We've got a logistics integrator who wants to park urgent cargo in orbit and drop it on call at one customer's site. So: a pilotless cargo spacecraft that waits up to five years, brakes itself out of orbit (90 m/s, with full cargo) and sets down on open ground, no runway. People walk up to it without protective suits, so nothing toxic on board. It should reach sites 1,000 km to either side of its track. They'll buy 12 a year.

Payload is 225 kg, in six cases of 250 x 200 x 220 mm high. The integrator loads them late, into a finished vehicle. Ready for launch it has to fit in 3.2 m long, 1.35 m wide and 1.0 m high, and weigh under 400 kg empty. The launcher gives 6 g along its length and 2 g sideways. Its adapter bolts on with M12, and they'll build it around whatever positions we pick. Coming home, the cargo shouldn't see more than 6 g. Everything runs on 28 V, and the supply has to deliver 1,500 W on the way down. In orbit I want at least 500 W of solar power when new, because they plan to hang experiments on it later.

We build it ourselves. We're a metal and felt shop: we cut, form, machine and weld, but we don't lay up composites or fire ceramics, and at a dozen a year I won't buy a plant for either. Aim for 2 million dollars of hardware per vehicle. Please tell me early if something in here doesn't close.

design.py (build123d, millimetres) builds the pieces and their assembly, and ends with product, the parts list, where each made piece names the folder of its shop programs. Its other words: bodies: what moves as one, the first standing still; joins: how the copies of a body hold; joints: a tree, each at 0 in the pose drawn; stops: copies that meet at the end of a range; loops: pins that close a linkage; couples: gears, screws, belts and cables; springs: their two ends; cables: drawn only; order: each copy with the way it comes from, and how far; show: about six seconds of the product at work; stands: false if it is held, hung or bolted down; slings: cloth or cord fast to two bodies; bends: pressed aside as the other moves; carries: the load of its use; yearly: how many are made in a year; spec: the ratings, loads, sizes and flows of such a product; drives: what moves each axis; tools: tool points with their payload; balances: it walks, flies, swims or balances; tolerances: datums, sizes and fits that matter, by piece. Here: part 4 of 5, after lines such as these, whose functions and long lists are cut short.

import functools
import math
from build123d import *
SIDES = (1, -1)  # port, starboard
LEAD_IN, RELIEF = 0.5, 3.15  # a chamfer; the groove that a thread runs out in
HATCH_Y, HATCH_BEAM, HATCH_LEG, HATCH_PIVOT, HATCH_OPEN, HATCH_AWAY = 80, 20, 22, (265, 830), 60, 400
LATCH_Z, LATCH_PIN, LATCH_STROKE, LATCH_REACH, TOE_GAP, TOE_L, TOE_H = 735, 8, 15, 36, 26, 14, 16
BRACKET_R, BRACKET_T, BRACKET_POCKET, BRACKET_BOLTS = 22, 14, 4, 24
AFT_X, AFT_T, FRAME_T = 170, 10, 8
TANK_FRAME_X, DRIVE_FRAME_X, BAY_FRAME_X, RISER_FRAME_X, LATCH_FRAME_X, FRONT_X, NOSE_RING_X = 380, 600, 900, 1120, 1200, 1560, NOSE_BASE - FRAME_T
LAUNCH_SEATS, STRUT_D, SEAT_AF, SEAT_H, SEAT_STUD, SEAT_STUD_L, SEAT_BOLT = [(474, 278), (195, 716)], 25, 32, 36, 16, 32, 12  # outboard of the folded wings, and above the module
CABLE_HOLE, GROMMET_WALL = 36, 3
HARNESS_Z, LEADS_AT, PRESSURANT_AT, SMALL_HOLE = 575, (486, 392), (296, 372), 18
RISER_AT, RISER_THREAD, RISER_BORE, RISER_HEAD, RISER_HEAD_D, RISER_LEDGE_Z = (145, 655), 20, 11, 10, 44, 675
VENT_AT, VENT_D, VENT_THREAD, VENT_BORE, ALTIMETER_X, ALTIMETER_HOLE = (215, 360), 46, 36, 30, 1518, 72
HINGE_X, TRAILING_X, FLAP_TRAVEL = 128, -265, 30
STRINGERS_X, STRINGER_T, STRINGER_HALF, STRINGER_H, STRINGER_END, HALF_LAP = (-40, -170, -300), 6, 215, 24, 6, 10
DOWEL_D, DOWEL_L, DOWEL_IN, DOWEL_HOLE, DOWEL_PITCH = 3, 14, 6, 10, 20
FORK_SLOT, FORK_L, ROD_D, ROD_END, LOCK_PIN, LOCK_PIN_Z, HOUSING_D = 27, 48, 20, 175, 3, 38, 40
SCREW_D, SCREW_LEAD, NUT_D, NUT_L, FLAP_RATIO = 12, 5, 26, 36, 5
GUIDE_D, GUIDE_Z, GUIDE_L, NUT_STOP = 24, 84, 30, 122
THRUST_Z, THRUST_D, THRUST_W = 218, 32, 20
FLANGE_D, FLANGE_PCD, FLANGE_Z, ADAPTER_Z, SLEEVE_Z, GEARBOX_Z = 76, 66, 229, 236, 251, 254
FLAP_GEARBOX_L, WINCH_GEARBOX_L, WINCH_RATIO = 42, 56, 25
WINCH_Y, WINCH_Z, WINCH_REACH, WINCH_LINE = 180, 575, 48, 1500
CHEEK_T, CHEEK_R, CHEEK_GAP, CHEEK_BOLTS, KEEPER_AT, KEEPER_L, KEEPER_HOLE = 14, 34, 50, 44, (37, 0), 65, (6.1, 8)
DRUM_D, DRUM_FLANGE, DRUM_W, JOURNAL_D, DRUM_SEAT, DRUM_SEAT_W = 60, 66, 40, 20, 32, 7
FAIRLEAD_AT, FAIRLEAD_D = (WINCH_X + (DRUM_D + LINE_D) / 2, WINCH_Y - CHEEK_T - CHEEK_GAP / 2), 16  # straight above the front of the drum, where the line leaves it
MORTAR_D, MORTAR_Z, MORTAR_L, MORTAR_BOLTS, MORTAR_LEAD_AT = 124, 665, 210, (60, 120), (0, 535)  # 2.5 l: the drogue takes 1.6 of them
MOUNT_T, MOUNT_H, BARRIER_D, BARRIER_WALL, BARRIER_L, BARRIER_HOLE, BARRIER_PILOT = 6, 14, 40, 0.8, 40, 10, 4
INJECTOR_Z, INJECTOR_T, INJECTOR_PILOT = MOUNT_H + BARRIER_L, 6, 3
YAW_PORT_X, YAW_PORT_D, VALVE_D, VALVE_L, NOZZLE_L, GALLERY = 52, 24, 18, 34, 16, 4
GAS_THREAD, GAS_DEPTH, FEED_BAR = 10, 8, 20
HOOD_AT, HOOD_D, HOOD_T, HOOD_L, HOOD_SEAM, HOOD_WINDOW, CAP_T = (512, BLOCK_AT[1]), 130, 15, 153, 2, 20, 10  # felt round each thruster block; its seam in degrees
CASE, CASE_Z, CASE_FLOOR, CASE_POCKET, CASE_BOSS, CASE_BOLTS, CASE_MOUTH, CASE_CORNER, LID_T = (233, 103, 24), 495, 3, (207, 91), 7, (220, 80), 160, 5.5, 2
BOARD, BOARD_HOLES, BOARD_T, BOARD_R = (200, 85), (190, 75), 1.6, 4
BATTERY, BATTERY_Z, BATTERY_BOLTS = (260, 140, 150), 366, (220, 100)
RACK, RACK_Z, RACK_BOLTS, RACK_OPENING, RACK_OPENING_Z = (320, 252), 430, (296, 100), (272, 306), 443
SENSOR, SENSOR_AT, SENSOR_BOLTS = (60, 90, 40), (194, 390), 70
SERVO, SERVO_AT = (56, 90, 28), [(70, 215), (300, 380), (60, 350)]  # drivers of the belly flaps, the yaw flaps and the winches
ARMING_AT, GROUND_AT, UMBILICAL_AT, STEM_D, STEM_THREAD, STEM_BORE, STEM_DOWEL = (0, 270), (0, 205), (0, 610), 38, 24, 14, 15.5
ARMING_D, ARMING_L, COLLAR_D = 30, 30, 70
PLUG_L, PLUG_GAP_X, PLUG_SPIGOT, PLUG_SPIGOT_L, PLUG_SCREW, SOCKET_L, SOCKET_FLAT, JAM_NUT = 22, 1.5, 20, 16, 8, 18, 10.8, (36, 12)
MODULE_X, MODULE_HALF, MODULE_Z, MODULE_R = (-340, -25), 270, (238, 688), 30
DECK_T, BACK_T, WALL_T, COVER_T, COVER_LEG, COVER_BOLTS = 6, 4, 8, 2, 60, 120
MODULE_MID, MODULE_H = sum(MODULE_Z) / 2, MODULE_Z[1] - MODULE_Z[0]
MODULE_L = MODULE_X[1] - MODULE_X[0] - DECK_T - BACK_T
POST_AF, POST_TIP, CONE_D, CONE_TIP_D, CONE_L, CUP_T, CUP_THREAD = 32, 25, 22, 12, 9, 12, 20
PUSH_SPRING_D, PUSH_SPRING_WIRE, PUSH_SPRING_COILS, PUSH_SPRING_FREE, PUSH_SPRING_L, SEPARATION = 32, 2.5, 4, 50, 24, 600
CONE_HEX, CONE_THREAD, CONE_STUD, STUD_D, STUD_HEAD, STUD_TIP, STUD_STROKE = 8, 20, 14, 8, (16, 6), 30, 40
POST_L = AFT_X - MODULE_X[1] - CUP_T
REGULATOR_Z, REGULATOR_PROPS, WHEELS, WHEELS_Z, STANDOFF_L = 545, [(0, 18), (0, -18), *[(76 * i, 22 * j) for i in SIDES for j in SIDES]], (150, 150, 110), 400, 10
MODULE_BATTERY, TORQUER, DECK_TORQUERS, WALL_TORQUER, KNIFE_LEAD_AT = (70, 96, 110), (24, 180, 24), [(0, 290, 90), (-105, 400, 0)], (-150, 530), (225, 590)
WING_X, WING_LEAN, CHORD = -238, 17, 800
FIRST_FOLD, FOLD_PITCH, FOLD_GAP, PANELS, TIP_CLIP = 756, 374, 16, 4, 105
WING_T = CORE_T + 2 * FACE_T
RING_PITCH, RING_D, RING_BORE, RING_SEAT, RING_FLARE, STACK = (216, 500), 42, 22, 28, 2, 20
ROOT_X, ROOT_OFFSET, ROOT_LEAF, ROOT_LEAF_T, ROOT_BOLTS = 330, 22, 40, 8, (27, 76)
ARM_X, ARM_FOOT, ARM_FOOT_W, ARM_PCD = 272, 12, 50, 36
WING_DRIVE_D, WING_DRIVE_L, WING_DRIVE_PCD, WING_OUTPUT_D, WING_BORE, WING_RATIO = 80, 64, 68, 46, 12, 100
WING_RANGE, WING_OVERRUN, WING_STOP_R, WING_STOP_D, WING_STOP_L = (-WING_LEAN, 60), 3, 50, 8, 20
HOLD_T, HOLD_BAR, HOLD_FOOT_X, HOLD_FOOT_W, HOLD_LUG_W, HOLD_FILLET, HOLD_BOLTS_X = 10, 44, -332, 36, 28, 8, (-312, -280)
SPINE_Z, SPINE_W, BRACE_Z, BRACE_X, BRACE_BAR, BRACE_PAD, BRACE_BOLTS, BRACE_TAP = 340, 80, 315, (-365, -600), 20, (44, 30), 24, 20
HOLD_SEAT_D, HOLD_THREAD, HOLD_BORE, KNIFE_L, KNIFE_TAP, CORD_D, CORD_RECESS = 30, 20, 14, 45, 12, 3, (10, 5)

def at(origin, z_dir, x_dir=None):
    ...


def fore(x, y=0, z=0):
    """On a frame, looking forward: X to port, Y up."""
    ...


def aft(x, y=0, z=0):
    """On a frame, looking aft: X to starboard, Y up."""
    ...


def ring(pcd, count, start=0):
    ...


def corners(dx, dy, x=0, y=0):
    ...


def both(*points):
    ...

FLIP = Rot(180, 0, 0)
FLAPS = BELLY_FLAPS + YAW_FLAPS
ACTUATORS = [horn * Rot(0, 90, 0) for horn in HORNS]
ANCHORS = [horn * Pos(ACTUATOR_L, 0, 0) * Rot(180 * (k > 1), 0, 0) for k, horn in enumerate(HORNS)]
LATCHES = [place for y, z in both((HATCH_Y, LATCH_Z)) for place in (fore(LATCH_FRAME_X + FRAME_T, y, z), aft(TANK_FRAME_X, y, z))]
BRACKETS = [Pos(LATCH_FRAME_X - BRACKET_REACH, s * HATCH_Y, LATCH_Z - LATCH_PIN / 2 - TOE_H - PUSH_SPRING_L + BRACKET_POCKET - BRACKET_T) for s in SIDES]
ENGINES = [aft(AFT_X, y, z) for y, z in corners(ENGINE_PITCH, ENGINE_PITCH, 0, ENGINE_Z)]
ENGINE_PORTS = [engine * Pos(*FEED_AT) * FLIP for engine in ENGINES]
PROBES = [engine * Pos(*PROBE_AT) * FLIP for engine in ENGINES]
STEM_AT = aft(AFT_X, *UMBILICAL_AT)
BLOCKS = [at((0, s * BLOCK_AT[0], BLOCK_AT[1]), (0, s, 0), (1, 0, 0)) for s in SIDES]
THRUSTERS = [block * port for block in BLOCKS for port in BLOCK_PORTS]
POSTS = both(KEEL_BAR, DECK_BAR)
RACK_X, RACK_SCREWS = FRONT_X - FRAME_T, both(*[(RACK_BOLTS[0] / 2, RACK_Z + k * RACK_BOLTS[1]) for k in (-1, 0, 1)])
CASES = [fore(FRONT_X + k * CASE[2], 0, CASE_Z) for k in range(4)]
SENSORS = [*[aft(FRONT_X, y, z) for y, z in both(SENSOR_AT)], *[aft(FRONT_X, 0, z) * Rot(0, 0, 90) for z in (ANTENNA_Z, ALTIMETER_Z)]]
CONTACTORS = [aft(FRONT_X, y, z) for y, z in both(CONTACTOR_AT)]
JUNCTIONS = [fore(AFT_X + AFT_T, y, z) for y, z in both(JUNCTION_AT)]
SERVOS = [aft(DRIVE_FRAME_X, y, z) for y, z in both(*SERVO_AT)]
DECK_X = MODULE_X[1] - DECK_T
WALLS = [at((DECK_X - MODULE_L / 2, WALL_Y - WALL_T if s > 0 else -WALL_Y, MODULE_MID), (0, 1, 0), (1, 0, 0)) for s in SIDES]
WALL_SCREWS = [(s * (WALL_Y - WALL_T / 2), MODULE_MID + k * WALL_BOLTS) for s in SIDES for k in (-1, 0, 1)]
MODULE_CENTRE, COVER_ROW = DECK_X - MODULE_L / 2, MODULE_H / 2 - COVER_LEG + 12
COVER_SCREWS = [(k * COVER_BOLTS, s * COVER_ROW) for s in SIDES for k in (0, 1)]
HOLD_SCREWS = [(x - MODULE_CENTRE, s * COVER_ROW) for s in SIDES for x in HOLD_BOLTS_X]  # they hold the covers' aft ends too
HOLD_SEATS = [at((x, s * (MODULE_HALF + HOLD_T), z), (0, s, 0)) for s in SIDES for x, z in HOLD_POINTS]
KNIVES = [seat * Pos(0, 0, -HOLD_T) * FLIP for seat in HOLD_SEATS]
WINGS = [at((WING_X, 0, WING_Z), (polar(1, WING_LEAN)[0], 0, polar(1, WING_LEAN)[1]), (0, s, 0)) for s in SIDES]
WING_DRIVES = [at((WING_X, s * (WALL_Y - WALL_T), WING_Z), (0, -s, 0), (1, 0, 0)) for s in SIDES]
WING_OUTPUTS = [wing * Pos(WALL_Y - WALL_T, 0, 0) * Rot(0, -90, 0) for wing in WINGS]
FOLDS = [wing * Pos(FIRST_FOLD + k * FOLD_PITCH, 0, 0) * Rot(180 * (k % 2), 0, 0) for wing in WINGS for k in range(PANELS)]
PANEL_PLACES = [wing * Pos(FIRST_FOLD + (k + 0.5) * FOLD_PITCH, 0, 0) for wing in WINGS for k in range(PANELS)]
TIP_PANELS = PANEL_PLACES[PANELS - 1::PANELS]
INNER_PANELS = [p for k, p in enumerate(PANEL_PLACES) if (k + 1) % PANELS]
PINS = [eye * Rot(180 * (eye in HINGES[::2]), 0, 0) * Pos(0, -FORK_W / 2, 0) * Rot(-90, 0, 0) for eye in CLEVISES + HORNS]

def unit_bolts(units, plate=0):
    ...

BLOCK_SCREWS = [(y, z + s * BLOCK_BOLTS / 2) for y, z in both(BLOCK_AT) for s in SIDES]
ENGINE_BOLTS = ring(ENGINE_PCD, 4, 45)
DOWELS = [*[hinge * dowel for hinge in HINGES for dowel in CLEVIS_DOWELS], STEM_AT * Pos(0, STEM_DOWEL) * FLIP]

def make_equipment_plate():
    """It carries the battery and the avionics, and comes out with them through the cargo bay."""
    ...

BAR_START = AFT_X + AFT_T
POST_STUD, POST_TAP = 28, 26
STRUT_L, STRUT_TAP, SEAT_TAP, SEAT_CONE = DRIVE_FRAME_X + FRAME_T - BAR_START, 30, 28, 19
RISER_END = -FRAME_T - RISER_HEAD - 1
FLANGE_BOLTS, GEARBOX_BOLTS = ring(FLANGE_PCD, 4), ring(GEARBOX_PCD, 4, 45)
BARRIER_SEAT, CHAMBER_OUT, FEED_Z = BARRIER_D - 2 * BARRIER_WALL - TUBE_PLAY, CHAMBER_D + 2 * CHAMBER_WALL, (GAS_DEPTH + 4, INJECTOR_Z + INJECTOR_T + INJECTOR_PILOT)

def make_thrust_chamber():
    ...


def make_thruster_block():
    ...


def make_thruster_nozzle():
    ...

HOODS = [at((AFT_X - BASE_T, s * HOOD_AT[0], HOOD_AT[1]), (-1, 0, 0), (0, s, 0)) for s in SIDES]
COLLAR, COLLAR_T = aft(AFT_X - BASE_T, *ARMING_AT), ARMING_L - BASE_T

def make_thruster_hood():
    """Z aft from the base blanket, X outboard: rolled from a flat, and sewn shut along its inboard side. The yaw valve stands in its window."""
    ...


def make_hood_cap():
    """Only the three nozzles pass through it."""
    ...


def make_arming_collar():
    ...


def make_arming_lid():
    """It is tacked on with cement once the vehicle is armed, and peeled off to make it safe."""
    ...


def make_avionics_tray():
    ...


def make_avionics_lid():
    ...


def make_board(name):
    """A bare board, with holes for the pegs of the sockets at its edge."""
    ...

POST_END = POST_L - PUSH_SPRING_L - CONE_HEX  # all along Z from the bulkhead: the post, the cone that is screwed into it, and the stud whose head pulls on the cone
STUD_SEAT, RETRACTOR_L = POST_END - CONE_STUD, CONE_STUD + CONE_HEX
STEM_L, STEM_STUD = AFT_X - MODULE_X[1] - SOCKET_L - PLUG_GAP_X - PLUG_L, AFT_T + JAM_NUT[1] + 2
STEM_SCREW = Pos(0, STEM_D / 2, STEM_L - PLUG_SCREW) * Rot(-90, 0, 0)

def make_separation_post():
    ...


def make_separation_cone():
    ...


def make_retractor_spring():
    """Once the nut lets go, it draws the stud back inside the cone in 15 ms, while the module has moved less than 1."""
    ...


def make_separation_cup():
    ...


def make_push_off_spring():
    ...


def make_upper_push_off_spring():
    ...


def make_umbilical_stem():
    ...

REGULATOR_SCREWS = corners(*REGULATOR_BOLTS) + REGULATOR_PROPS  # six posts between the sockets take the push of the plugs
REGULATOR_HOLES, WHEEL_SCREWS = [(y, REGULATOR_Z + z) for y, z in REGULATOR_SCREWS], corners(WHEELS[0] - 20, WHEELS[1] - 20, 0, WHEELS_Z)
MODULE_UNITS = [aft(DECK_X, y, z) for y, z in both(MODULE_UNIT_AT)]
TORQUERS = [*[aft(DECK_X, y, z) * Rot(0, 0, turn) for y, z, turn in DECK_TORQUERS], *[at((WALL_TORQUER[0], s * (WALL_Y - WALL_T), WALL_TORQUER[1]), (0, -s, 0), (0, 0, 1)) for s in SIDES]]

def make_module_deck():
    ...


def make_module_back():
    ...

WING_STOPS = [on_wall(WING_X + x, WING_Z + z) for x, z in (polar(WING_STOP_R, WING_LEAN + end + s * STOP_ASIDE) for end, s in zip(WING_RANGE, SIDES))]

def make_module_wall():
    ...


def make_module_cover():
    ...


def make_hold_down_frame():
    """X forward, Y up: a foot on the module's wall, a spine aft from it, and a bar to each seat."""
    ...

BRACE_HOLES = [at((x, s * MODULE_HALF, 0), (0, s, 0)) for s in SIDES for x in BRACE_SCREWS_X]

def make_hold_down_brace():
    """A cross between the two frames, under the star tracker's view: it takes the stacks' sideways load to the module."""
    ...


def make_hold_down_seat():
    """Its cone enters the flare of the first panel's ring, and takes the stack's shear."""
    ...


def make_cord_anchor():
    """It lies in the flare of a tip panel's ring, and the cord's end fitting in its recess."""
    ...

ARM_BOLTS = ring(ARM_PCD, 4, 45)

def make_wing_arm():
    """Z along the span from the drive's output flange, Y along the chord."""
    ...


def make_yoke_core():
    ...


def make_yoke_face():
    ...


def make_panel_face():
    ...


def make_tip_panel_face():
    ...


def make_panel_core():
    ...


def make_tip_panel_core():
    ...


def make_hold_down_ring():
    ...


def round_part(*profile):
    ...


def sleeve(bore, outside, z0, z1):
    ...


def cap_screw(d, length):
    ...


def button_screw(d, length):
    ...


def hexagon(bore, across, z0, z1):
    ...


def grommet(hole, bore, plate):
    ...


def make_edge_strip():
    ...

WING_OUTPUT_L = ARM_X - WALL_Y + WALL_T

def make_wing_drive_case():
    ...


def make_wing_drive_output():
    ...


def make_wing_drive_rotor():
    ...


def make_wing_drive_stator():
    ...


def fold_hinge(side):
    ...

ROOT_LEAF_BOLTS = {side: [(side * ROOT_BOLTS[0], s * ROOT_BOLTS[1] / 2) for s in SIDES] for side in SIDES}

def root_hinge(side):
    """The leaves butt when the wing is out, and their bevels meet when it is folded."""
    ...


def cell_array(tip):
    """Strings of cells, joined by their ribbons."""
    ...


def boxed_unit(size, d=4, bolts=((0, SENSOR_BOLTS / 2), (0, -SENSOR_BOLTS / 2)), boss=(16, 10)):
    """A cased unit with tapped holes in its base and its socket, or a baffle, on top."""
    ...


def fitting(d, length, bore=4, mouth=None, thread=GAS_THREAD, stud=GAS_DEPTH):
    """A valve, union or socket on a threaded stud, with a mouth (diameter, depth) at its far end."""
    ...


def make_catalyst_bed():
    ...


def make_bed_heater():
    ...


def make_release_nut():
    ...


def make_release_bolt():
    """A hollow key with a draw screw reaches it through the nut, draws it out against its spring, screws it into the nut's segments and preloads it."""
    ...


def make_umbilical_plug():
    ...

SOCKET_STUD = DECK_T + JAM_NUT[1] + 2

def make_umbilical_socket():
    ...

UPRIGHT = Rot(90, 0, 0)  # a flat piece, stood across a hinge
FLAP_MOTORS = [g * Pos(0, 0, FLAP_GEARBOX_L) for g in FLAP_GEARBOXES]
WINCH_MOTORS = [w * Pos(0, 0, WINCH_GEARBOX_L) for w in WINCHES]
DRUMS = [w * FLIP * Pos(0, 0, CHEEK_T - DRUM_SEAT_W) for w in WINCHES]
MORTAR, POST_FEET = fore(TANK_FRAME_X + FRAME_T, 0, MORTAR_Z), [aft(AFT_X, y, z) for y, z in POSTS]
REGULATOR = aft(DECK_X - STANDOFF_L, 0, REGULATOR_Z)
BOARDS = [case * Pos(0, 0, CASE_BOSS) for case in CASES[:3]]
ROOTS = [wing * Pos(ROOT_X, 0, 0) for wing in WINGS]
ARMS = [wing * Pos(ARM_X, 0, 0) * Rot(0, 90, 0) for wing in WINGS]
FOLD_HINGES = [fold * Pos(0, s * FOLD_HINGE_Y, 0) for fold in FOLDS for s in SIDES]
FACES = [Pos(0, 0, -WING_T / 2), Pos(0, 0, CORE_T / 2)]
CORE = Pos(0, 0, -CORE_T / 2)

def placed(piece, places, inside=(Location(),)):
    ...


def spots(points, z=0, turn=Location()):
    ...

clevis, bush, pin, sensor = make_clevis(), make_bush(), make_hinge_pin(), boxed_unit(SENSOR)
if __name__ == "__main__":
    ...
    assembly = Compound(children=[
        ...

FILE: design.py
        *placed(make_thrust_chamber(), ENGINES, [Pos(0, 0, INJECTOR_Z + INJECTOR_T)]),  # Thrust chamber
        *placed(cap_screw(5, 16), ENGINES, spots(ENGINE_BOLTS, MOUNT_T)),  # Engine screw
        *placed(make_catalyst_bed(), ENGINES, [Pos(0, 0, FEED_Z[1])]),  # Catalyst bed
        *placed(fitting(24, 55), ENGINE_PORTS),  # Engine valve
        *placed(make_bed_heater(), PROBES),  # Bed heater
        *placed(make_thruster_block(), BLOCKS),  # Thruster block
        *placed(cap_screw(6, 20), [fore(AFT_X + AFT_T, y, z) for y, z in BLOCK_SCREWS]),  # Block screw
        *placed(fitting(VALVE_D, VALVE_L, 3, (8, 9)), THRUSTERS),  # Thruster valve
        *placed(make_thruster_nozzle(), THRUSTERS, [Pos(0, 0, VALVE_L)]),  # Thruster nozzle
        *placed(make_thruster_hood(), HOODS),  # Thruster hood
        *placed(make_hood_cap(), HOODS, [Pos(0, 0, HOOD_L)]),  # Hood cap
        fore(RACK_X) * make_equipment_plate(),  # Equipment plate-1
        *placed(cap_screw(6, 16), [aft(RACK_X, y, z) for y, z in RACK_SCREWS]),  # Plate screw
        fore(RACK_X + FRAME_T / 2, 0, RACK_Z + RACK[1] / 2 - 4) * make_edge_strip(),  # Edge strip-1
        *placed(make_avionics_tray(), CASES[:3]),  # Avionics tray
        CASES[3] * make_avionics_lid(),  # Avionics lid-1
        BOARDS[0] * make_board("Power"),  # Power board-1
        BOARDS[1] * make_board("Valve"),  # Valve board-1
        BOARDS[2] * make_board("Computer"),  # Computer board-1
        *placed(cap_screw(3, 6), BOARDS, spots(corners(*BOARD_HOLES), BOARD_T)), *placed(cap_screw(3, 6), [REGULATOR], spots(REGULATOR_SCREWS, BOARD_T)),  # Board screw
        *placed(cap_screw(4, 80), CASES[3:], spots(corners(*CASE_BOLTS), LID_T)),  # Case screw
        fore(FRONT_X, 0, BATTERY_Z) * boxed_unit(BATTERY, 6, corners(*BATTERY_BOLTS), (30, 14)),  # Battery-1
        *placed(cap_screw(6, 20), [aft(RACK_X, 0, BATTERY_Z)], spots(corners(*BATTERY_BOLTS))),  # Battery screw
        SENSORS[0] * sensor,  # Inertial unit-1
        SENSORS[1] * sensor,  # Radio-1
        SENSORS[2] * sensor,  # Navigation receiver-1
        SENSORS[3] * sensor,  # Altimeter-1
        *placed(boxed_unit(SERVO), SERVOS),  # Servo driver
        *placed(sensor, CONTACTORS),  # Drive contactor
        *placed(sensor, JUNCTIONS),  # Junction box
        *placed(cap_screw(4, 18), unit_bolts(CONTACTORS, FRAME_T) + unit_bolts(JUNCTIONS, AFT_T)),  # Box screw
        *placed(cap_screw(4, 16), unit_bolts(SENSORS + SERVOS, FRAME_T) + unit_bolts(MODULE_UNITS, DECK_T) + [fore(MODULE_X[1], y, z) for y, z in WHEEL_SCREWS]),  # Unit screw
        aft(AFT_X, *ARMING_AT) * fitting(ARMING_D, ARMING_L, 0, thread=20, stud=AFT_T + 6),  # Arming plug-1
        COLLAR * make_arming_collar(),  # Arming collar-1
        COLLAR * Pos(0, 0, COLLAR_T) * make_arming_lid(),  # Arming lid-1
        aft(AFT_X, *GROUND_AT) * fitting(30, 20, 0, thread=20, stud=AFT_T + 6),  # Ground socket-1
        *placed(make_separation_post(), POST_FEET),  # Separation post
        *placed(make_separation_cone(), POST_FEET),  # Separation cone
        *placed(make_retractor_spring(), POST_FEET, [Pos(0, 0, STUD_SEAT)]),  # Retractor spring
        *placed(make_push_off_spring(), [post * Pos(0, 0, POST_L - PUSH_SPRING_L) for post in POST_FEET[:2]] + [bracket * Pos(0, 0, BRACKET_T - BRACKET_POCKET) for bracket in BRACKETS]),  # Push-off spring
        *placed(make_upper_push_off_spring(), POST_FEET[2:], [Pos(0, 0, POST_L - PUSH_SPRING_L)]),  # Upper push-off spring
        *placed(make_separation_cup(), [aft(AFT_X - POST_L, y, z) for y, z in POSTS]),  # Separation cup
        *placed(make_release_nut(), [aft(DECK_X, y, z) for y, z in POSTS]),  # Release nut
        *placed(make_release_bolt(), POST_FEET),  # Release bolt
        STEM_AT * make_umbilical_stem(),  # Umbilical stem-1
        STEM_AT * Pos(0, 0, STEM_L) * make_umbilical_plug(),  # Umbilical plug-1
        fore(MODULE_X[1], *UMBILICAL_AT) * make_umbilical_socket(),  # Umbilical socket-1
        STEM_AT * STEM_SCREW * round_part((0, -10), (4, -10), (4, 0), (0, 0)),  # Plug screw-1
        *placed(hexagon(STEM_THREAD, JAM_NUT[0], 0, JAM_NUT[1]), [fore(BAR_START, *UMBILICAL_AT), aft(DECK_X, *UMBILICAL_AT)]),  # Umbilical nut
        fore(DECK_X) * make_module_deck(),  # Module deck-1
        fore(MODULE_X[0]) * make_module_back(),  # Module back-1
        *placed(make_module_wall(), WALLS),  # Module wall
        Pos(MODULE_CENTRE, 0, MODULE_Z[0]) * make_module_cover(),  # Lower module cover-1
        Pos(MODULE_CENTRE, 0, MODULE_Z[1]) * FLIP * make_module_cover(),  # Upper module cover-1
        *placed(cap_screw(4, 14), [fore(MODULE_X[1], y, z) for y, z in WALL_SCREWS]),  # Deck screw
        *placed(button_screw(4, 12), [aft(MODULE_X[0], y, z) for y, z in WALL_SCREWS]),  # Back screw
        *placed(button_screw(4, 10), [at((MODULE_CENTRE + x, s * MODULE_HALF, MODULE_MID + z), (0, s, 0)) for x, z in COVER_SCREWS for s in SIDES]),  # Cover screw
        aft(DECK_X, 0, WHEELS_Z) * boxed_unit(WHEELS, 4, corners(WHEELS[0] - 20, WHEELS[1] - 20), (70, MODULE_L - WHEELS[2])),  # Attitude unit-1
        *placed(boxed_unit(TORQUER), TORQUERS),  # Torque rod
        *placed(button_screw(4, 14), unit_bolts(TORQUERS[:2], DECK_T) + unit_bolts(TORQUERS[2:], WALL_T)),  # Rod screw
        *placed(make_hold_down_frame(), [Pos(0, s * (MODULE_HALF + HOLD_T / 2), 0) for s in SIDES], [UPRIGHT]),  # Hold-down frame
        *placed(cap_screw(6, 20), [at((MODULE_CENTRE + x, s * (MODULE_HALF + HOLD_T), MODULE_MID + z), (0, s, 0)) for s in SIDES for x, z in HOLD_SCREWS]),  # Frame screw
        Pos(0, 0, BRACE_Z) * make_hold_down_brace(),  # Hold-down brace-1
        *placed(cap_screw(5, 25), [Pos(0, 0, BRACE_Z)], [place * Pos(0, 0, HOLD_T) for place in BRACE_HOLES]),  # Brace screw
        *placed(make_hold_down_seat(), HOLD_SEATS),  # Hold-down seat
        *placed(round_part((HOLD_THREAD, 0), (HOLD_SEAT_D, 0), (HOLD_SEAT_D, KNIFE_L, 1), (CORD_D, KNIFE_L), (CORD_D, KNIFE_TAP), (HOLD_THREAD, KNIFE_TAP)), KNIVES),  # Thermal knife
        *placed(grommet(SMALL_HOLE, 6.4, BACK_T), [fore(MODULE_X[0], y, z) for y, z in both(KNIFE_LEAD_AT)]),  # Back grommet
        MODULE_UNITS[0] * boxed_unit(MODULE_BATTERY),  # Module battery-1
        MODULE_UNITS[1] * sensor,  # Module radio-1
        REGULATOR * make_board("Regulator"),  # Regulator board-1

        *placed(fitting(5.5, STANDOFF_L, 0, (3, 7), 3, DECK_T), [aft(DECK_X, y, z) for y, z in REGULATOR_HOLES]),  # Board spacer
        *placed(make_wing_drive_case(), WING_DRIVES),  # Wing drive case
        *placed(make_wing_drive_stator(), WING_DRIVES),  # Wing drive stator
        *placed(sleeve(20.2, 50, 56, WING_DRIVE_L), WING_DRIVES),  # Wing drive encoder
        *placed(make_wing_drive_rotor(), WING_DRIVES),  # Wing drive rotor
        *placed(make_wing_drive_output(), WING_OUTPUTS),  # Wing drive output
        *placed(button_screw(5, 16), WING_DRIVES, spots(ring(WING_DRIVE_PCD, 4, 45), -WALL_T, FLIP)),  # Wing drive screw
        *placed(round_part((0, 0), (WING_STOP_D, 0, 0.8), (WING_STOP_D, WING_STOP_L, 0.8), (0, WING_STOP_L)), [WALLS[0], WALLS[1] * Pos(0, 0, WALL_T - WING_STOP_L)], spots(WING_STOPS)),  # Wing stop
        *placed(make_wing_arm(), ARMS),  # Wing arm
        *placed(cap_screw(5, 20), ARMS, spots(ARM_BOLTS, ARM_FOOT)),  # Arm screw
        *placed(root_hinge(-1), ROOTS),  # Root hinge fixed leaf
        *placed(root_hinge(1), ROOTS),  # Root hinge moving leaf
        *placed(button_screw(6, 20), ROOTS, spots(ROOT_LEAF_BOLTS[-1] + ROOT_LEAF_BOLTS[1], WING_T / 2)),  # Root screw
        *placed(make_yoke_core(), WINGS, [CORE]),  # Yoke core
        *placed(make_yoke_face(), WINGS, FACES),  # Yoke face
        *placed(fold_hinge(-1), FOLD_HINGES),  # Fold hinge fixed leaf
        *placed(fold_hinge(1), FOLD_HINGES),  # Fold hinge moving leaf
        *placed(make_panel_core(), INNER_PANELS, [CORE]),  # Panel core
        *placed(make_panel_face(), INNER_PANELS, FACES),  # Panel face
        *placed(cell_array(False), INNER_PANELS, [Pos(0, 0, WING_T / 2)]),  # Solar cells
        *placed(make_tip_panel_core(), TIP_PANELS, [CORE]),  # Tip panel core
        *placed(make_tip_panel_face(), TIP_PANELS, FACES),  # Tip panel face
        *placed(cell_array(True), TIP_PANELS, [Pos(0, 0, WING_T / 2)]),  # Tip solar cells
        *placed(make_hold_down_ring(), PANEL_PLACES, spots(corners(*RING_PITCH))),  # Hold-down ring
        *placed(make_cord_anchor(), TIP_PANELS, spots(corners(*RING_PITCH))),  # Cord anchor
    ])


# The product


def copies(name, first, last=None):
    return [f"{name}-{k}" for k in range(first, (last or first) + 1)]


def share(name, k, each):
    """The copies that belong to the k-th of several like units."""
    return copies(name, (k - 1) * each + 1, k * each)


def of(k, *names):
    return [f"{name}-{k}" for name in names]


def point(place, x=0, y=0, z=0):
    return [round(v, 3) for v in (place * Pos(x, y, z)).position]


def way(place, x=0, y=0, z=0):
    return [round(v, 6) for v in (place * Pos(x, y, z)).position - place.position]


def made(name, material, finish, **more):
    return {name: {"folder": name.lower().replace(" ", "_").replace("-", "_"), "material": material, "finish": finish, **more}}


def bought(name, what, finish=None, grams=None, threads=(), **more):
    words = {"finish": finish, "grams": grams, "threads": list(threads), **more}
    return {name: {"bought": what, **{key: value for key, value in words.items() if value}}}


def thread(d, pitch, z0, z1, male=True, points=((0, 0),)):
    return [{"male": male, "d": d, "pitch": pitch, "from": [x, y, z0], "to": [x, y, z1]} for x, y in points]


def cross_thread(d, pitch, x0, x1):
    return [{"male": False, "d": d, "pitch": pitch, "from": [x0, 0, 0], "to": [x1, 0, 0]}]


ALU, SHEET, TITANIUM, STAINLESS = "aluminium 6061-T6", "aluminium 5052-H32", "titanium grade 2", "stainless steel 304"
PALE, DARK, CARBON, CELL_BLUE = "#c4c4cc paint", "#2b2c33 paint", "#45464d paint", "#1f2d52 plastic"
ROWS = "ABCDEFG"
FLAP_DRIVE = "planetary gearbox 5:1 with brushless motor 28 V 300 W, power-off brake and multi-turn absolute resolver"
WINCH_DRIVE = "planetary gearbox 25:1 with brushless motor 28 V 350 W, holding brake and multi-turn encoder"
WING_DRIVE = "hollow-shaft strain wave reducer 100:1 with cross-roller bearing, stepper motor 28 V 10 W and encoder"
ROLLER_SCREW, THRUST_BEARING = "roller screw 12 x 5 with nut", "paired angular-contact bearings 7201 DB"
ROOT_HINGE, FOLD_HINGE = "damped latching spring hinge 90 deg", "latching spring hinge 180 deg"
PULLER = "self-locking lead-screw linear actuator with tapered pin 8 mm, two-way split-field motor 28 V 1 A and end switches"
RELEASE = "through-bored separation nut 28 V 2 A with its headed, socketed stud M8"
UNIT_THREADS, GAS_STUD = thread(4, 0.7, 0, 12, False, [(0, s * SENSOR_BOLTS / 2) for s in SIDES]), thread(GAS_THREAD, 1, 0, -GAS_DEPTH)

# Every thread is set with locking compound; those that stand outside, in the heat, are wire-locked. Neither is drawn
pieces = {}
for piece in (
    made("Upper shell", TITANIUM, PALE), made("Hatch", TITANIUM, PALE), made("Hatch sill", SHEET, CARBON), made("Lip lining", "felt", PALE),
    *[made(name, SHEET, "aluminium") for name in ("Shield carrier", "Upper carrier", "Port splice", "Starboard splice", "Hatch liner")],
    *[made(f"{name} blanket", "felt", "#c4c4cc felt") for name in ("Port", "Starboard", "Rear", "Front", "Hatch")], made("Base blanket", "felt", "#2b2c33 felt"), made("Rim felt", "felt", "#2b2c33 felt"),
    *[made(f"Seam filler {row}", "felt", "#17181c felt") for row in ROWS[:-1]], made("Port belly pad", "felt", DARK), made("Starboard belly pad", "felt", DARK),
    *[made(f"{side} {ply} ply", "felt", DARK) for side in ("Port", "Starboard") for ply in ("outer", "inner")],
    *[made(name, "felt", "#2b2c33 felt") for name in ("Thruster hood", "Hood cap", "Arming collar", "Arming lid")],
    *[made(f"Shield segment {row}", "felt", DARK) for row in ROWS], made("Nose cap", "phenolic laminate", "#34353b plastic"),
    made("Port fairing", TITANIUM, DARK), made("Starboard fairing", TITANIUM, DARK), made("Fairing rib", TITANIUM, DARK), made("Hinge seal", "felt", "#2b2c33 felt"), made("Window plate", "felt", CARBON),
    bought("Antenna window", "fused silica pane 44 x 28 x 2", "black glass", 5, material="glass"),
    *[made(name, ALU, "aluminium") for name in ("Tank frame", "Drive frame", "Bay frame", "Riser frame", "Latch frame", "Front bulkhead", "Nose ring", "Riser tie", "Fairlead lug", "Antenna cup",
                                               "Rear riser tie", "Keel web", "Strut web",
                                               "Cargo tray", "Hatch rib", "Screw housing", "Gearbox adapter", "Motor sleeve", "Winch cheek", "Winch drum", "Thruster block", "Avionics tray",
                                               "Avionics lid", "Equipment plate", "Flap tie", "Tub lug", "Spring bracket", "Panel core", "Tip panel core")],
    made("Aft bulkhead", ALU, "aluminium"), made("Umbilical stem", TITANIUM, "titanium", threads=thread(STEM_THREAD, 1.5, -STEM_STUD, -RELIEF)),
    made("Launch strut", ALU, "aluminium", threads=thread(SEAT_STUD, 1.5, 0, STRUT_TAP, False)), made("Launch seat", TITANIUM, "titanium", threads=thread(SEAT_STUD, 1.5, -SEAT_STUD_L, -RELIEF)),
    *[made(name, ALU, "aluminium", threads=cross_thread(10, 1.5, 0, POST_TAP)) for name in ("Lower longeron", "Upper longeron")],
    made("Rod fork", TITANIUM, "titanium", threads=cross_thread(10, 1.5, FORK_L, FORK_SLOT)), made("Push rod", STAINLESS, "stainless steel", threads=thread(10, 1.5, FORK_SLOT + 3, FORK_L - RELIEF)),
    *[made(name, TITANIUM, "titanium") for name in ("Clevis", "Girth ring", "Tank dome", "Tank port", "Tank vane", "Boot ring")], made("Separation cup", "aluminium 7075-T6", "aluminium"),
    made("Riser eye", TITANIUM, "titanium", threads=thread(RISER_THREAD, 1.5, RISER_END, -FRAME_T)), bought("Riser nut", "ISO4035 M20x1.5"),
    *[made(name, TITANIUM, DARK) for name in ("Port belly flap", "Starboard belly flap", "Yaw flap", "Hinge rib", "Belly rib", "Belly stringer", "Belly horn", "Yaw horn", "Torque tube")], made("Yaw flap pad", "felt", PALE),
    *[made(name, STAINLESS, "stainless steel") for name in ("Hinge pin", "Engine mount", "Heat barrier", "Heat shield", "Feed tube", "Injector", "Thrust chamber")], made("Thruster nozzle", STAINLESS, "stainless steel", threads=thread(8, 0.75, -7, -2)),
    made("Separation post", TITANIUM, "titanium", threads=thread(10, 1.5, -POST_STUD, -RELIEF) + thread(CONE_THREAD, 1.5, POST_END, STUD_SEAT - 2, False)),
    made("Separation cone", TITANIUM, "titanium", threads=thread(CONE_THREAD, 1.5, STUD_SEAT, POST_END - RELIEF)), made("Bush", "phosphor bronze", "bronze"), made("Rod guide", "phosphor bronze", "bronze"),
    *[made(name, "spring steel", "steel") for name in ("Push-off spring", "Upper push-off spring", "Retractor spring")], made("Bottle liner", "silicone", "red rubber"),
    made("Canopy tub", SHEET, "aluminium"), made("Fairlead", ALU, "aluminium", threads=thread(FAIRLEAD_D, 1.5, -14, -RELIEF)), bought("Fairlead nut", "ISO4035 M16x1.5"),
    *[made(f"{name} board", "FR4", "green plastic") for name in ("Power", "Valve", "Computer", "Regulator")],
    made("Module deck", ALU, CARBON), made("Module back", ALU, PALE), made("Module wall", ALU, CARBON), made("Wing arm", ALU, CARBON),
    made("Lower module cover", SHEET, CARBON, folder="module_cover"), made("Upper module cover", SHEET, PALE, folder="module_cover"),
    *[made(name, ALU, CARBON) for name in ("Hold-down frame", "Hold-down brace")], made("Hold-down seat", "aluminium 7075-T6", "#2b2c33 aluminium"), made("Cord anchor", ALU, DARK),
    bought("Frame screw", "ISO4762 M6x20"), bought("Brace screw", "ISO4762 M5x25"),
    made("Yoke core", ALU, "aluminium"), made("Yoke face", SHEET, CARBON), made("Panel face", SHEET, "#85889a paint"), made("Tip panel face", SHEET, "#85889a paint"), made("Hold-down ring", ALU, "aluminium"),
    bought("Tray screw", "ISO10642 M6x20"), bought("Clevis screw", "ISO4762 M8x20"), bought("Pin clip", "DIN6799 12"), bought("Adapter screw", "ISO10642 M4x25"),
    bought("Flange screw", "ISO4762 M5x30"), bought("Line keeper", f"ISO2338 6x{KEEPER_L}"), bought("Winch gearbox screw", "ISO10642 M4x20"),
    bought("Cheek screw", "ISO4762 M5x18"), bought("Tub screw", "ISO7380 M6x12"), bought("Mortar screw", "ISO4762 M6x16"), bought("Girth screw", "ISO4762 M5x12"),
    bought("Bottle nut", "ISO4035 M16x1.5"), bought("Engine screw", "ISO4762 M5x16"), bought("Block screw", "ISO4762 M6x20"), bought("Board screw", "ISO4762 M3x6"),
    bought("Case screw", "ISO4762 M4x80"), bought("Battery screw", "ISO4762 M6x20"), bought("Unit screw", "ISO4762 M4x16"), bought("Deck screw", "ISO4762 M4x14"),
    bought("Back screw", "ISO7380 M4x12"), bought("Cover screw", "ISO7380 M4x10"), bought("Wing drive screw", "ISO7380 M5x16"), bought("Arm screw", "ISO4762 M5x20"),
    bought("Root screw", "ISO7380 M6x20"), bought("Drum bearing inner ring", "BEARING 6804"), bought("Drum bearing outer ring", "BEARING 6804"),
    bought("Tie screw", "ISO4762 M8x25"), bought("Fairing screw", "ISO7380 M6x22"), bought("Boot screw", "ISO7380 M4x12"), bought("Bracket screw", "ISO4762 M5x18"), bought("Plate screw", "ISO4762 M6x16"),
    bought("Nose screw", "ISO4762 M6x25"), bought("Dowel", f"ISO2338 {DOWEL_D}x{DOWEL_L}"), bought("Plug screw", "ISO4026 M4x10"), bought("Umbilical nut", "ISO4035 M24x1.5"), bought("Rod screw", "ISO7380 M4x14"),
    bought("Wing stop", f"ISO2338 {WING_STOP_D}x{WING_STOP_L}"),
    bought("Fairing spacer", "zirconia spacer 14 x 6.6 x 10", "white plastic", 7, material="ceramic"),
    bought("Bearing lock nut", "precision lock nut ZM12 with locking pegs", "steel", 14, thread(SCREW_D, 1, 0, 8, False)), bought("Fork pin", "spring pin ISO 8752 3 x 28", "steel", 1),
    bought("Boot", "silica-cloth boot 80 / 40 with a sprung cuff", "white fabric", 40, material="fabric"), bought("Hatch seal", "silicone foam cord 8 x 8", "grey rubber", 65, material="foam"),
    *[bought(f"{use} grommet", f"silicone grommet for a hole of {hole} in plate of {plate}", "black rubber", grams, material="silicone")
      for use, hole, plate, grams in (("Trunk", CABLE_HOLE, FRAME_T, 6), ("Line", SMALL_HOLE, FRAME_T, 4), ("Lead", SMALL_HOLE, AFT_T, 4), ("Back", SMALL_HOLE, BACK_T, 3))],
    bought("Edge strip", "edge protector for plate of 8", "black rubber", 18, material="rubber"), bought("Vent", f"vent with wire-mesh flame screen M{VENT_THREAD}x1.5", "stainless steel", 120, thread(VENT_THREAD, 1.5, 0, -AFT_T - 2)),
    bought("Board spacer", "spacer M3 x 10 male-female", "brass", 2, thread(3, 0.5, 0, -DECK_T) + thread(3, 0.5, STANDOFF_L, 3, False)),
    bought("Roller nut", ROLLER_SCREW, "steel", 120, thread(16, 1, ROD_END, ROD_END - 10)), bought("Roller screw", ROLLER_SCREW, "steel", 140, thread(SCREW_D, 1, THRUST_Z + THRUST_W - 1, SLEEVE_Z - 5)),
    bought("Thrust bearing inner ring", THRUST_BEARING, "steel", 26), bought("Thrust bearing outer ring", THRUST_BEARING, "steel", 46),
    *[piece for unit, what, sensor_name, gears in (("Flap", FLAP_DRIVE, "resolver", 330), ("Winch", WINCH_DRIVE, "encoder", 470)) for piece in (
        bought(f"{unit} gearbox case", what, "steel", gears, thread(4, 0.7, 0, 10, False, GEARBOX_BOLTS)), bought(f"{unit} gearbox output", what, "steel", 160),
        bought(f"{unit} motor stator", what, "blackened steel", 560), bought(f"{unit} motor rotor", what, "steel", 240), bought(f"{unit} brake", what, "zinc steel", 220),
        bought(f"{unit} {sensor_name}", what, "black plastic", 70))],
    bought("Wing drive case", WING_DRIVE, "steel", 380, thread(5, 0.8, 0, 10, False, ring(WING_DRIVE_PCD, 4, 45))), bought("Wing drive stator", WING_DRIVE, "blackened steel", 300),
    bought("Wing drive encoder", WING_DRIVE, "black plastic", 40), bought("Wing drive rotor", WING_DRIVE, "steel", 200),
    bought("Wing drive output", WING_DRIVE, "steel", 330, thread(5, 0.8, -WING_OUTPUT_L, 12 - WING_OUTPUT_L, False, ARM_BOLTS)),
    *[bought(f"Root hinge {half} leaf", ROOT_HINGE, CARBON, 240, thread(6, 1, -WING_T / 2, -WING_T / 2 - ROOT_LEAF_T, False, ROOT_LEAF_BOLTS[side])) for half, side in (("fixed", -1), ("moving", 1))],
    bought("Fold hinge fixed leaf", FOLD_HINGE, "aluminium", 40), bought("Fold hinge moving leaf", FOLD_HINGE, "aluminium", 40),
    bought("Solar cells", "66 triple-junction solar cells in strings, 32 V 80 W", CELL_BLUE, 260), bought("Tip solar cells", "60 triple-junction solar cells in strings, 32 V 73 W", CELL_BLUE, 235),
    bought("Parafoil pack", "parafoil 45 m2 with slider, lines, four risers of 1.3 m in aramid chafe sleeves, stowed with slack on the bag, and the drogue's delay cutters, pressure-packed", "orange fabric", 14000, material="fabric"),
    bought("Drogue mortar", "drogue mortar with 3 m drogue and firing unit 28 V 10 W", "aluminium", 3400, thread(6, 1, 0, 10, False, corners(*MORTAR_BOLTS))),
    bought("Pin puller", PULLER, "steel", 160, thread(16, 1.5, 0, -FRAME_T)), bought("Latch pin", PULLER, "steel", 25),
    bought("Line union", "tube union M10x1 with sealing ring", "stainless steel", 25, GAS_STUD),
    bought("Pressurant inlet", "check valve M10x1 with sealing ring, and on its tank side a balance tee, gas relief valve 24 bar and pressure sensor", "stainless steel", 60, GAS_STUD),
    bought("Isolation valve", "solenoid isolation valve 28 V 8 W, normally closed, with filter 10 um, fill tee, two outlets, a cross-feed outlet and sealing ring", "stainless steel", 130, GAS_STUD),
    bought("Fill valve", "fill and drain valve M10x1 350 bar with sealed cap", "stainless steel", 60, thread(GAS_THREAD, 1, 0, -AFT_T - 2)),
    bought("Tank heater", "silicone band heater 28 V 15 W with thermostat 15 C, thermal fuse, trace lead for lines and valves, and foil blanket", "orange rubber", 90, material="silicone"),
    bought("Gas bottle", "carbon-wrapped nitrogen bottle 2.5 l 300 bar with fill port, burst disc, normally closed isolation valve 28 V 6 W and two-outlet regulator 20 bar", "black plastic", 2400,
           thread(16, 1.5, -2, -FRAME_T - 11)),
    bought("Engine valve", "solenoid propellant valve 28 V 20 W with two seats in series, normally closed, with sealing ring", "stainless steel", 180, GAS_STUD),
    bought("Catalyst bed", "insulated catalyst cartridge 36 x 33", "steel", 80),
    bought("Bed heater", "weld-in sheathed cartridge heater 28 V 60 W, heated at its tip, with thermostat and thermal fuse", "stainless steel", 35, material=STAINLESS),
    bought("Thruster valve", "solenoid gas valve 28 V 8 W, normally closed, with sealing ring", "stainless steel", 60, GAS_STUD + thread(8, 0.75, VALVE_L, VALVE_L - 9, False)),
    bought("Battery", "lithium-ion battery 28 V 35 Ah 120 A, 7 cells in series (full at 29.4 V), with fuse, protection, thermistors, heater and keyed socket", "gold", 9500, thread(6, 1, 0, 18, False, corners(*BATTERY_BOLTS))),
    bought("Inertial unit", "inertial measurement unit 28 V 5 W", "blue paint", 450, UNIT_THREADS), bought("Radio", "S-band radio and beacon 28 V 12 W with two-antenna combiner and L-band outlet", "gold", 380, UNIT_THREADS),
    bought("Navigation receiver", "GNSS receiver with compass and barometer 28 V 2 W", "white plastic", 260, UNIT_THREADS), bought("Altimeter", "radar altimeter 28 V 6 W", "gold", 330, UNIT_THREADS),
    bought("Servo driver", "brushless servo driver 28 V 30 A with brake output, analogue input and CAN", "black plastic", 240, UNIT_THREADS), bought("Patch antenna", "dual-band L and S patch antenna 44 x 44", "white plastic", 35),
    bought("Drive contactor", "sealed contactor 28 V 100 A with 50 A fuse and CAN feed-through", "black plastic", 320, UNIT_THREADS),
    bought("Junction box", "terminal junction box 24 poles", "black plastic", 150, UNIT_THREADS), bought("Box screw", "ISO4762 M4x18"),
    bought("Arming plug", "arming plug and socket M20x1.5 with ceramic insert and heat-proof cap", "stainless steel", 90, thread(20, 1.5, 0, -AFT_T - 6)),
    bought("Ground socket", "ground service socket 8 poles M20x1.5 with heat-proof cap", "stainless steel", 70, thread(20, 1.5, 0, -AFT_T - 6)),
    bought("Release nut", RELEASE, "steel", 260, thread(CUP_THREAD, 1.5, 0, 12, False)), bought("Release bolt", RELEASE, "steel", 45),
    bought("Umbilical plug", "zero-force umbilical plug 19 poles, keyed", "steel", 70),
    bought("Umbilical socket", "zero-force jam-nut umbilical socket 19 poles with keyed floating insert", "steel", 70, thread(STEM_THREAD, 1.5, 0, -SOCKET_STUD)),
    bought("Attitude unit", "attitude control unit with three reaction wheels, star tracker, magnetometer and torque rod drivers 28 V 20 W", "gold", 4200, thread(4, 0.7, 0, 12, False, corners(WHEELS[0] - 20, WHEELS[1] - 20))),
    bought("Torque rod", "magnetic torque rod 12 A m2 28 V 1 W", "black plastic", 420, UNIT_THREADS),
    bought("Thermal knife", "hold-down unit with cord tensioner and thermal knife 28 V 5 W, with its cord 3 mm", "blackened steel", 90, thread(HOLD_THREAD, 1.5, 0, KNIFE_TAP, False)),
    bought("Module battery", "lithium-ion battery 28 V 7 Ah, 7 cells in series (full at 29.4 V), with fuse, protection, thermistor and keyed socket", "gold", 1500, UNIT_THREADS), bought("Module radio", "S-band radio 28 V 12 W", "gold", 380, UNIT_THREADS),
):
    pieces.update(piece)

FORWARD, AFTWARD, UP, DOWN = [1, 0, 0], [-1, 0, 0], [0, 0, 1], [0, 0, -1]
SIDE_NAMES, FLAP_NAMES = ("port", "starboard"), ("port belly flap", "starboard belly flap", "port yaw flap", "starboard yaw flap")
FRAMES = of(1, "Tank frame", "Drive frame", "Bay frame", "Latch frame", "Front bulkhead")
SEGMENTS, FILLERS = [f"Shield segment {row}-1" for row in ROWS], [f"Seam filler {row}-1" for row in ROWS[:-1]]
CARRIERS, SPLICES, BLANKETS = of(1, "Shield carrier", "Upper carrier"), of(1, "Port splice", "Starboard splice"), of(1, "Rear blanket", "Front blanket", "Port blanket", "Starboard blanket")
bodies, joins, joints, loops, couples, drives, stops = {"hull": ["Drive frame-1"]}, [], [], [], [], [], []
sub_assemblies = []


def put(names, direction=None, travel=60, **more):
    return {"put": names, **({"from": direction, "travel": travel} if direction else {}), **more}


def group(name, *steps):
    sub_assemblies.append({"group": name, "steps": list(steps)})
    return ["@" + name]


def joint(name, kind, on, place, axis, **more):
    joints.append({"name": name, "type": kind, "on": on, "moves": name, "at": point(place), "axis": way(place, *axis), **more})


def pin_in(k):
    """Pin k goes through its fork, and its clip into the groove."""
    return [put(of(k, "Hinge pin"), way(PINS[k - 1], z=-1), 40), put(of(k, "Pin clip"), way(PINS[k - 1], x=-1), 30)]


# Airframe and fairing ribs: TIG welds. Cold skins: structural adhesive. Felts: silicone adhesive on a cold skin; ceramic cement on the flaps, on each other, and under the shell and the hatch's cover.
# The base is only bolted, and comes off for the tanks
joins += [[bar, frame, "weld"] for name, count in (("Lower longeron", 5), ("Upper longeron", 4)) for bar in copies(name, 1, 2) for frame in FRAMES[:count]]
joins += [[strut, frame, "weld"] for strut in copies("Launch strut", 1, 4) for frame in FRAMES[:2]]
joins += [[piece, f"Upper longeron-{k % 2 + 1}", "weld"] for k, piece in enumerate(copies("Tub lug", 1, 4) + copies("Fairlead lug", 1, 2) + 2 * ["Riser frame-1"])]
joins += [[tie, frame, "weld"] for tie in copies("Riser tie", 1, 2) for frame in of(1, "Riser frame", "Latch frame")] + [["Riser frame-1", skin, "glue"] for skin in of(1, "Upper carrier", "Hatch sill")]
joins += [[tie, frame, "weld"] for tie in copies("Rear riser tie", 1, 2) for frame in FRAMES[:2]]
for web, bar, frames in (("Keel web", "Lower longeron", FRAMES[3:]), ("Strut web", "Launch strut", FRAMES[:2])):
    joins += [[f"{web}-{k}", other, "weld"] for k in (1, 2) for other in [f"{bar}-{k}", *frames]] + [[copy, "Shield carrier-1", "glue"] for copy in copies(web, 1, 2)]
joins += [[skin, other, "glue"] for skin in CARRIERS for other in FRAMES + SPLICES + ["Nose ring-1"] + SEGMENTS] + [["Hatch sill-1", other, "glue"] for other in of(1, "Upper carrier", "Latch frame")]
joins += [[filler, segment, "glue"] for k, filler in enumerate(FILLERS) for segment in SEGMENTS[k:k + 2]] + [["Nose cap-1", SEGMENTS[-1], "glue"]]
joins += [[blanket, "Upper carrier-1", "glue"] for blanket in BLANKETS] + [["Upper shell-1", under_it, "glue"] for under_it in BLANKETS + SEGMENTS[:6] + ["Lip lining-1"]]
joins += [[felt, "Aft bulkhead-1", "glue"] for felt in of(1, "Base blanket", "Rim felt")] + [["Hinge seal-1", "Rim felt-1", "glue"], ["Port fairing-1", "Fairing rib-1", "weld"], ["Starboard fairing-1", "Fairing rib-2", "weld"]]
joins += [[piece, SEGMENTS[0], "glue"] for piece in copies("Window plate", 1, 2) + copies("Antenna window", 1, 2)]
joins += [[patch, ground, "glue"] for patch, ground in zip(copies("Patch antenna", 1, 3), [*copies("Antenna cup", 1, 2), "Module back-1"])] + [[cup, "Upper carrier-1", "glue"] for cup in copies("Antenna cup", 1, 2)]
joins += [[felt, "Base blanket-1", "glue"] for felt in [*copies("Thruster hood", 1, 2), "Arming collar-1"]] + [[*of(k, "Hood cap", "Thruster hood"), "glue"] for k in (1, 2)] + [[*of(1, "Arming lid", "Arming collar"), "glue"]]
joins += [[dowel, "Aft bulkhead-1", "press"] for dowel in copies("Dowel", 1, len(DOWELS))]
joins += [["Edge strip-1", "Equipment plate-1", "glue"], ["Parafoil pack-1", "Canopy tub-1", "rests"]]  # the pack is laced down with break cord, which the drogue tears

# Flaps and their actuators
flap_steps, actuator_steps = [], []
for k, (name, flap, actuator) in enumerate(zip(FLAP_NAMES, FLAPS, ACTUATORS), 1):
    if k < 3:
        side = SIDE_NAMES[k - 1].capitalize()
        plate, *pad = of(1, *[f"{side} {layer}" for layer in ("belly flap", "inner ply", "outer ply", "belly pad")])
        ribs, stringers = [*share("Belly rib", k, 2), f"Belly horn-{k}"], share("Belly stringer", k, len(STRINGERS_X))
    else:
        plate, *pad = of(k - 2, "Yaw flap", "Yaw flap pad")
        ribs, stringers = [*share("Hinge rib", k - 2, 2), f"Yaw horn-{k - 2}"], []
    horn, bushes = ribs[2], [*share("Bush", k, 2), f"Bush-{12 + k}"]
    gearmotor = of(k, "Flap gearbox case", "Flap motor stator", "Flap brake", "Flap resolver")
    bodies[name] = [plate, *ribs, *stringers, *bushes, *pad, f"Torque tube-{k}"]
    bodies[name + " actuator"] = [*of(k, "Screw housing", "Rod guide", "Gearbox adapter", "Motor sleeve", "Thrust bearing outer ring"), *gearmotor, *share("Adapter screw", k, 4), *share("Flange screw", k, 4), f"Bush-{8 + k}"]
    bodies[name + " rod"] = [*of(k, "Push rod", "Rod fork", "Fork pin", "Roller nut"), *of(12 + k, "Hinge pin", "Pin clip")]
    bodies[name + " screw"] = of(k, "Roller screw", "Thrust bearing inner ring", "Bearing lock nut", "Flap gearbox output")
    bodies[name + " rotor"] = of(k, "Flap motor rotor")
    joins += [[rib, other, "weld"] for rib in ribs for other in (plate, f"Torque tube-{k}")] + [[b, rib, "press"] for b, rib in zip(bushes, ribs)]
    joins += [[stringer, other, "weld"] for stringer in stringers for other in (plate, *ribs)] + [[felt, under_it, "glue"] for felt, under_it in zip(pad, [plate, *pad])]
    joins += [[f"Bush-{8 + k}", f"Motor sleeve-{k}", "press"], [*of(k, "Rod guide", "Screw housing"), "press"], [*of(k, "Fork pin", "Rod fork"), "press"]]
    joint(name, "hinge", "hull", flap, (0, -1, 0), range=[0, FLAP_TRAVEL])
    joint(name + " actuator", "hinge", "hull", ANCHORS[k - 1], (0, 1, 0))
    joint(name + " rod", "slide", name + " actuator", actuator * Pos(0, 0, GUIDE_Z), (0, 0, -1))
    joint(name + " screw", "hinge", name + " actuator", actuator * Pos(0, 0, THRUST_Z + THRUST_W / 2), (0, 0, 1))
    joint(name + " rotor", "hinge", name + " actuator", FLAP_MOTORS[k - 1], (0, 0, 1))
    loops.append({"between": [name + " rod", name], "at": point(actuator), "axis": way(flap, y=1)})
    couples.append({"follows": name + " screw", "drive": name + " rod", "ratio": 360 / SCREW_LEAD, "between": of(k, "Roller screw", "Roller nut"), "unit": True})
    couples.append({"follows": name + " rotor", "drive": name + " screw", "ratio": FLAP_RATIO, "between": of(k, "Flap motor rotor", "Flap gearbox output"), "unit": True})
    drives.append({"joint": name, "by": of(k, "Flap motor stator", "Flap motor rotor"), "rated": 320, "peak": 640, "speed": 30, "brake": True})
    along = way(flap, y=1)
    flap_steps += [put(group(name, put([f"Torque tube-{k}"]), put([horn], along, 130), put(ribs[:1], along, 60), put(ribs[1:2], way(flap, y=-1), 60),
                             *[put([piece], way(flap, z=-1), 150) for piece in (*stringers, plate)], put(bushes[:1], path=[way(flap, y=20), way(flap, z=150)]), put(bushes[1:2], path=[way(flap, y=-20), way(flap, z=150)]),
                             put(bushes[2:], along, 130), *[put([felt], way(flap, z=-1), 80) for felt in pad]), AFTWARD, 300),
                   *pin_in(2 * k - 1), *pin_in(2 * k), *pin_in(12 + k)]
    ram = group(name + " ram", put(of(k, "Push rod")), put(of(k, "Roller screw", "Roller nut"), FORWARD, 100), put(of(k, "Screw housing"), AFTWARD, 230), put(of(k, "Rod guide"), AFTWARD, 100),
                put(of(k, "Thrust bearing inner ring", "Thrust bearing outer ring"), FORWARD, 60), put(of(k, "Bearing lock nut"), FORWARD, 40), put(of(k, "Rod fork"), AFTWARD, 40), put(of(k, "Fork pin"), along, 40))
    actuator_steps += [put(group(name + " actuator", put([*gearmotor, *of(k, "Flap gearbox output", "Flap motor rotor")]), put(of(k, "Gearbox adapter"), AFTWARD, 30), put(share("Adapter screw", k, 4), AFTWARD, 40),
                                 put(ram, AFTWARD, 50), put(of(k, "Motor sleeve"), FORWARD, 160), put(share("Flange screw", k, 4), AFTWARD, 260), put([f"Bush-{8 + k}"], along, 60)), AFTWARD, 450), *pin_in(8 + k)]

# Winches, tanks, latches and wings, a side at a time
WINCH_TURNS = round(WINCH_LINE / (math.pi * DRUM_D)) * 360
winch_steps, tank_steps, wing_steps, unlatched = [], [], [], {}
for k, (side, s) in enumerate(zip(SIDE_NAMES, SIDES), 1):
    outboard, inboard = [0, s, 0], [0, -s, 0]
    name, (near, far), races = side + " winch", share("Winch cheek", k, 2), [of(j, "Drum bearing inner ring", "Drum bearing outer ring") for j in (2 * k - 1, 2 * k)]
    bodies[name], bodies[name + " rotor"] = [*of(k, "Winch drum", "Winch gearbox output"), *share("Drum bearing inner ring", k, 2)], of(k, "Winch motor rotor")
    joins += [[race[0], f"Winch drum-{k}", "press"] for race in races]
    joint(name, "hinge", "hull", DRUMS[k - 1], (0, 0, s), range=[0, WINCH_TURNS])
    joint(name + " rotor", "hinge", "hull", WINCH_MOTORS[k - 1], (0, 0, -s))
    couples.append({"follows": name + " rotor", "drive": name, "ratio": WINCH_RATIO, "between": of(k, "Winch motor rotor", "Winch gearbox output"), "unit": True})
    drives.append({"joint": name, "by": of(k, "Winch motor stator", "Winch motor rotor"), "rated": 15, "peak": 30, "speed": 880, "brake": True})
    winch_steps += [put(group(name, put([near]), put(of(k, "Winch gearbox case", "Winch gearbox output", "Winch motor stator", "Winch motor rotor", "Winch brake", "Winch encoder"), outboard, 50),
                              put(share("Winch gearbox screw", k, 4), inboard, 50), put(races[0], inboard, 40), put(of(k, "Winch drum"), inboard, 40), put(of(k, "Line keeper"), inboard, 80),
                              put(races[1], inboard, 30), put([far], inboard, 30)), path=[[40, 0, 0], [0, s * 600, 0]]), put(share("Cheek screw", k, 4), path=[[-130, 0, 0], [0, 0, 350]])]

    domes, ports = share("Tank dome", k, 2), share("Tank port", k, 2)
    vanes = share("Tank vane", k, 4)
    joins += [[dome, other, "weld"] for dome, port in zip(domes, ports) for other in (port, f"Girth ring-{k}")] + [[vane, f"Girth ring-{k}", "weld"] for vane in vanes]
    joins += [[f"Bottle liner-{k}", "Tank frame-1", "glue"], [f"Tank heater-{k}", domes[0], "glue"]]
    tank_steps += [put(group(side + " tank", put(of(k, "Girth ring")), put(vanes, AFTWARD, 180), put(domes[:1], AFTWARD, 180), put(domes[1:], FORWARD, 180), put(ports[:1], AFTWARD), put(ports[1:], FORWARD),
                             put(of(k, "Tank heater"), AFTWARD, 190), put(of(k, "Isolation valve", "Pressurant inlet"), inboard, 140)), AFTWARD, 420), put(share("Girth screw", k, 6), AFTWARD, 220)]

    for j, end in enumerate(("front", "rear"), 2 * k - 1):
        name = f"{side} {end} latch"
        bodies[name], unlatched[name] = of(j, "Latch pin"), LATCH_STROKE
        joint(name, "slide", "hull", LATCHES[j - 1], (0, 0, 1), range=[0, LATCH_STROKE])
        drives.append({"joint": name, "by": of(j, "Pin puller", "Latch pin"), "rated": 300, "peak": 500, "speed": 30})

    name, wing, root_screws = side + " wing", WINGS[k - 1], share("Root screw", k, 4)
    front, back = way(wing, z=1), way(wing, z=-1)
    links = [side + " yoke", *[f"{side} panel {j}" for j in range(1, PANELS + 1)]]
    bodies[name], bodies[name + " rotor"] = [*of(k, "Wing drive output", "Wing arm", "Root hinge fixed leaf"), *share("Arm screw", k, 4), *root_screws[:2]], of(k, "Wing drive rotor")
    joint(name, "hinge", "module", WING_DRIVES[k - 1], (0, 0, s), range=list(WING_RANGE))
    joins += [[stop, f"Module wall-{k}", "press"] for stop in share("Wing stop", k, 2)]
    joint(name + " rotor", "hinge", "module", WING_DRIVES[k - 1] * Pos(0, 0, 45), (0, 0, s))
    couples.append({"follows": name + " rotor", "drive": name, "ratio": -WING_RATIO, "between": of(k, "Wing drive rotor", "Wing drive output"), "unit": True})
    drives.append({"joint": name, "by": of(k, "Wing drive stator", "Wing drive rotor"), "rated": 10, "peak": 25, "speed": 2})
    leaves = of(k, "Root hinge fixed leaf", "Root hinge moving leaf")
    joint(links[0], "hinge", name, ROOTS[k - 1] * Pos(0, 0, -ROOT_OFFSET), (0, 1, 0), range=[0, 90], holds_by=leaves, after={**dict.fromkeys(links[:1:-1], 180), name: -WING_LEAN})
    layers = [[f"Yoke core-{k}", *share("Yoke face", k, 2)]]
    bodies[links[0]] = [*layers[0], leaves[1], *root_screws[2:]]
    steps = [put(layers[0][1:2]), put(layers[0][:1], front, 30)]
    for j, link in enumerate(links[1:]):
        number, inner_number = (k - 1) * PANELS + j + 1, (k - 1) * (PANELS - 1) + j + 1
        fixed, moving, rings = share("Fold hinge fixed leaf", number, 2), share("Fold hinge moving leaf", number, 2), share("Hold-down ring", number, 4)
        if j < PANELS - 1:
            layers.append([f"Panel core-{inner_number}", *share("Panel face", inner_number, 2), f"Solar cells-{inner_number}", *rings])
        else:
            layers.append([f"Tip panel core-{k}", *share("Tip panel face", k, 2), f"Tip solar cells-{k}", *rings, *share("Cord anchor", k, 4)])
        (core, _, face, cells), anchors = layers[-1][:4], layers[-1][8:]
        bodies[links[j]] += fixed
        bodies[link] = [*layers[-1], *moving]
        joins += [[leaf, layer, "glue"] for leaf in fixed for layer in layers[-2][:3]] + [[leaf, layer, "glue"] for leaf in moving for layer in layers[-1][:3]]
        joins += [[cells, face, "glue"], *[[insert, layer, "glue"] for insert in rings for layer in (core, face)], *[[anchor, insert, "glue"] for anchor, insert in zip(anchors, rings)]]
        stowed = {**dict.fromkeys(links[:j + 1:-1], 180), **({name: -WING_LEAN, links[0]: 90} if j == 0 else {})}
        joint(link, "hinge", links[j], FOLDS[number - 1] * Pos(0, 0, STACK / 2), (0, -1, 0), range=[0, 180], holds_by=[fixed[0], moving[0]], **({"after": stowed} if stowed else {}))
        stops.append({"joint": link, "at": 0, "between": [fixed[0], moving[0]] if j else [layers[0][0], core]})
        steps += [put([fixed[0], moving[0]], outboard, 40), put([fixed[1], moving[1]], outboard, 40)]
        if j == 0:
            steps += [put(layers[0][2:], front, 30)]
        steps += [put(group(link, put(layers[-1][1:2]), put([core], front, 30), put([face], front, 30), put(rings, front, 40), put([cells], front, 30),
                            *[put([anchor], front, 30) for anchor in anchors]), outboard, 60)]
    joins += [[face, layer[0], "glue"] for layer in layers for face in layer[1:3]]
    wing_steps += [put(of(k, "Wing arm"), outboard), put(share("Arm screw", k, 4), outboard, 90),
                   put(group(name, *steps, put(leaves, back), put(root_screws[2:], front, 40)), outboard, 100), put(root_screws[:2], front, 40)]

# Once the four pins are drawn, two springs tip the hatch's front edge into the airflow, which takes it away clear of the drogue and the parafoil.
# On the ground the pins are drawn and shot through the ground socket, with the hatch held down and nothing armed.
bodies["hatch"] = [*of(1, "Hatch", "Hatch blanket", "Hatch liner", "Hatch seal"), *copies("Hatch rib", 1, 2)]
joins += [["Hatch-1", "Hatch blanket-1", "glue"]] + [[piece, "Hatch liner-1", "glue"] for piece in bodies["hatch"][1:2] + bodies["hatch"][3:]]
joint("hatch", "turn-slide", "hull", Pos(HATCH_PIVOT[0], 0, HATCH_PIVOT[1]), UP, about=[0, -1, 0], range={"turn": [0, HATCH_OPEN], "slide": [0, HATCH_AWAY]}, comes_out=True, after=unlatched, holds_by=of(1, "Latch pin", "Hatch rib"))
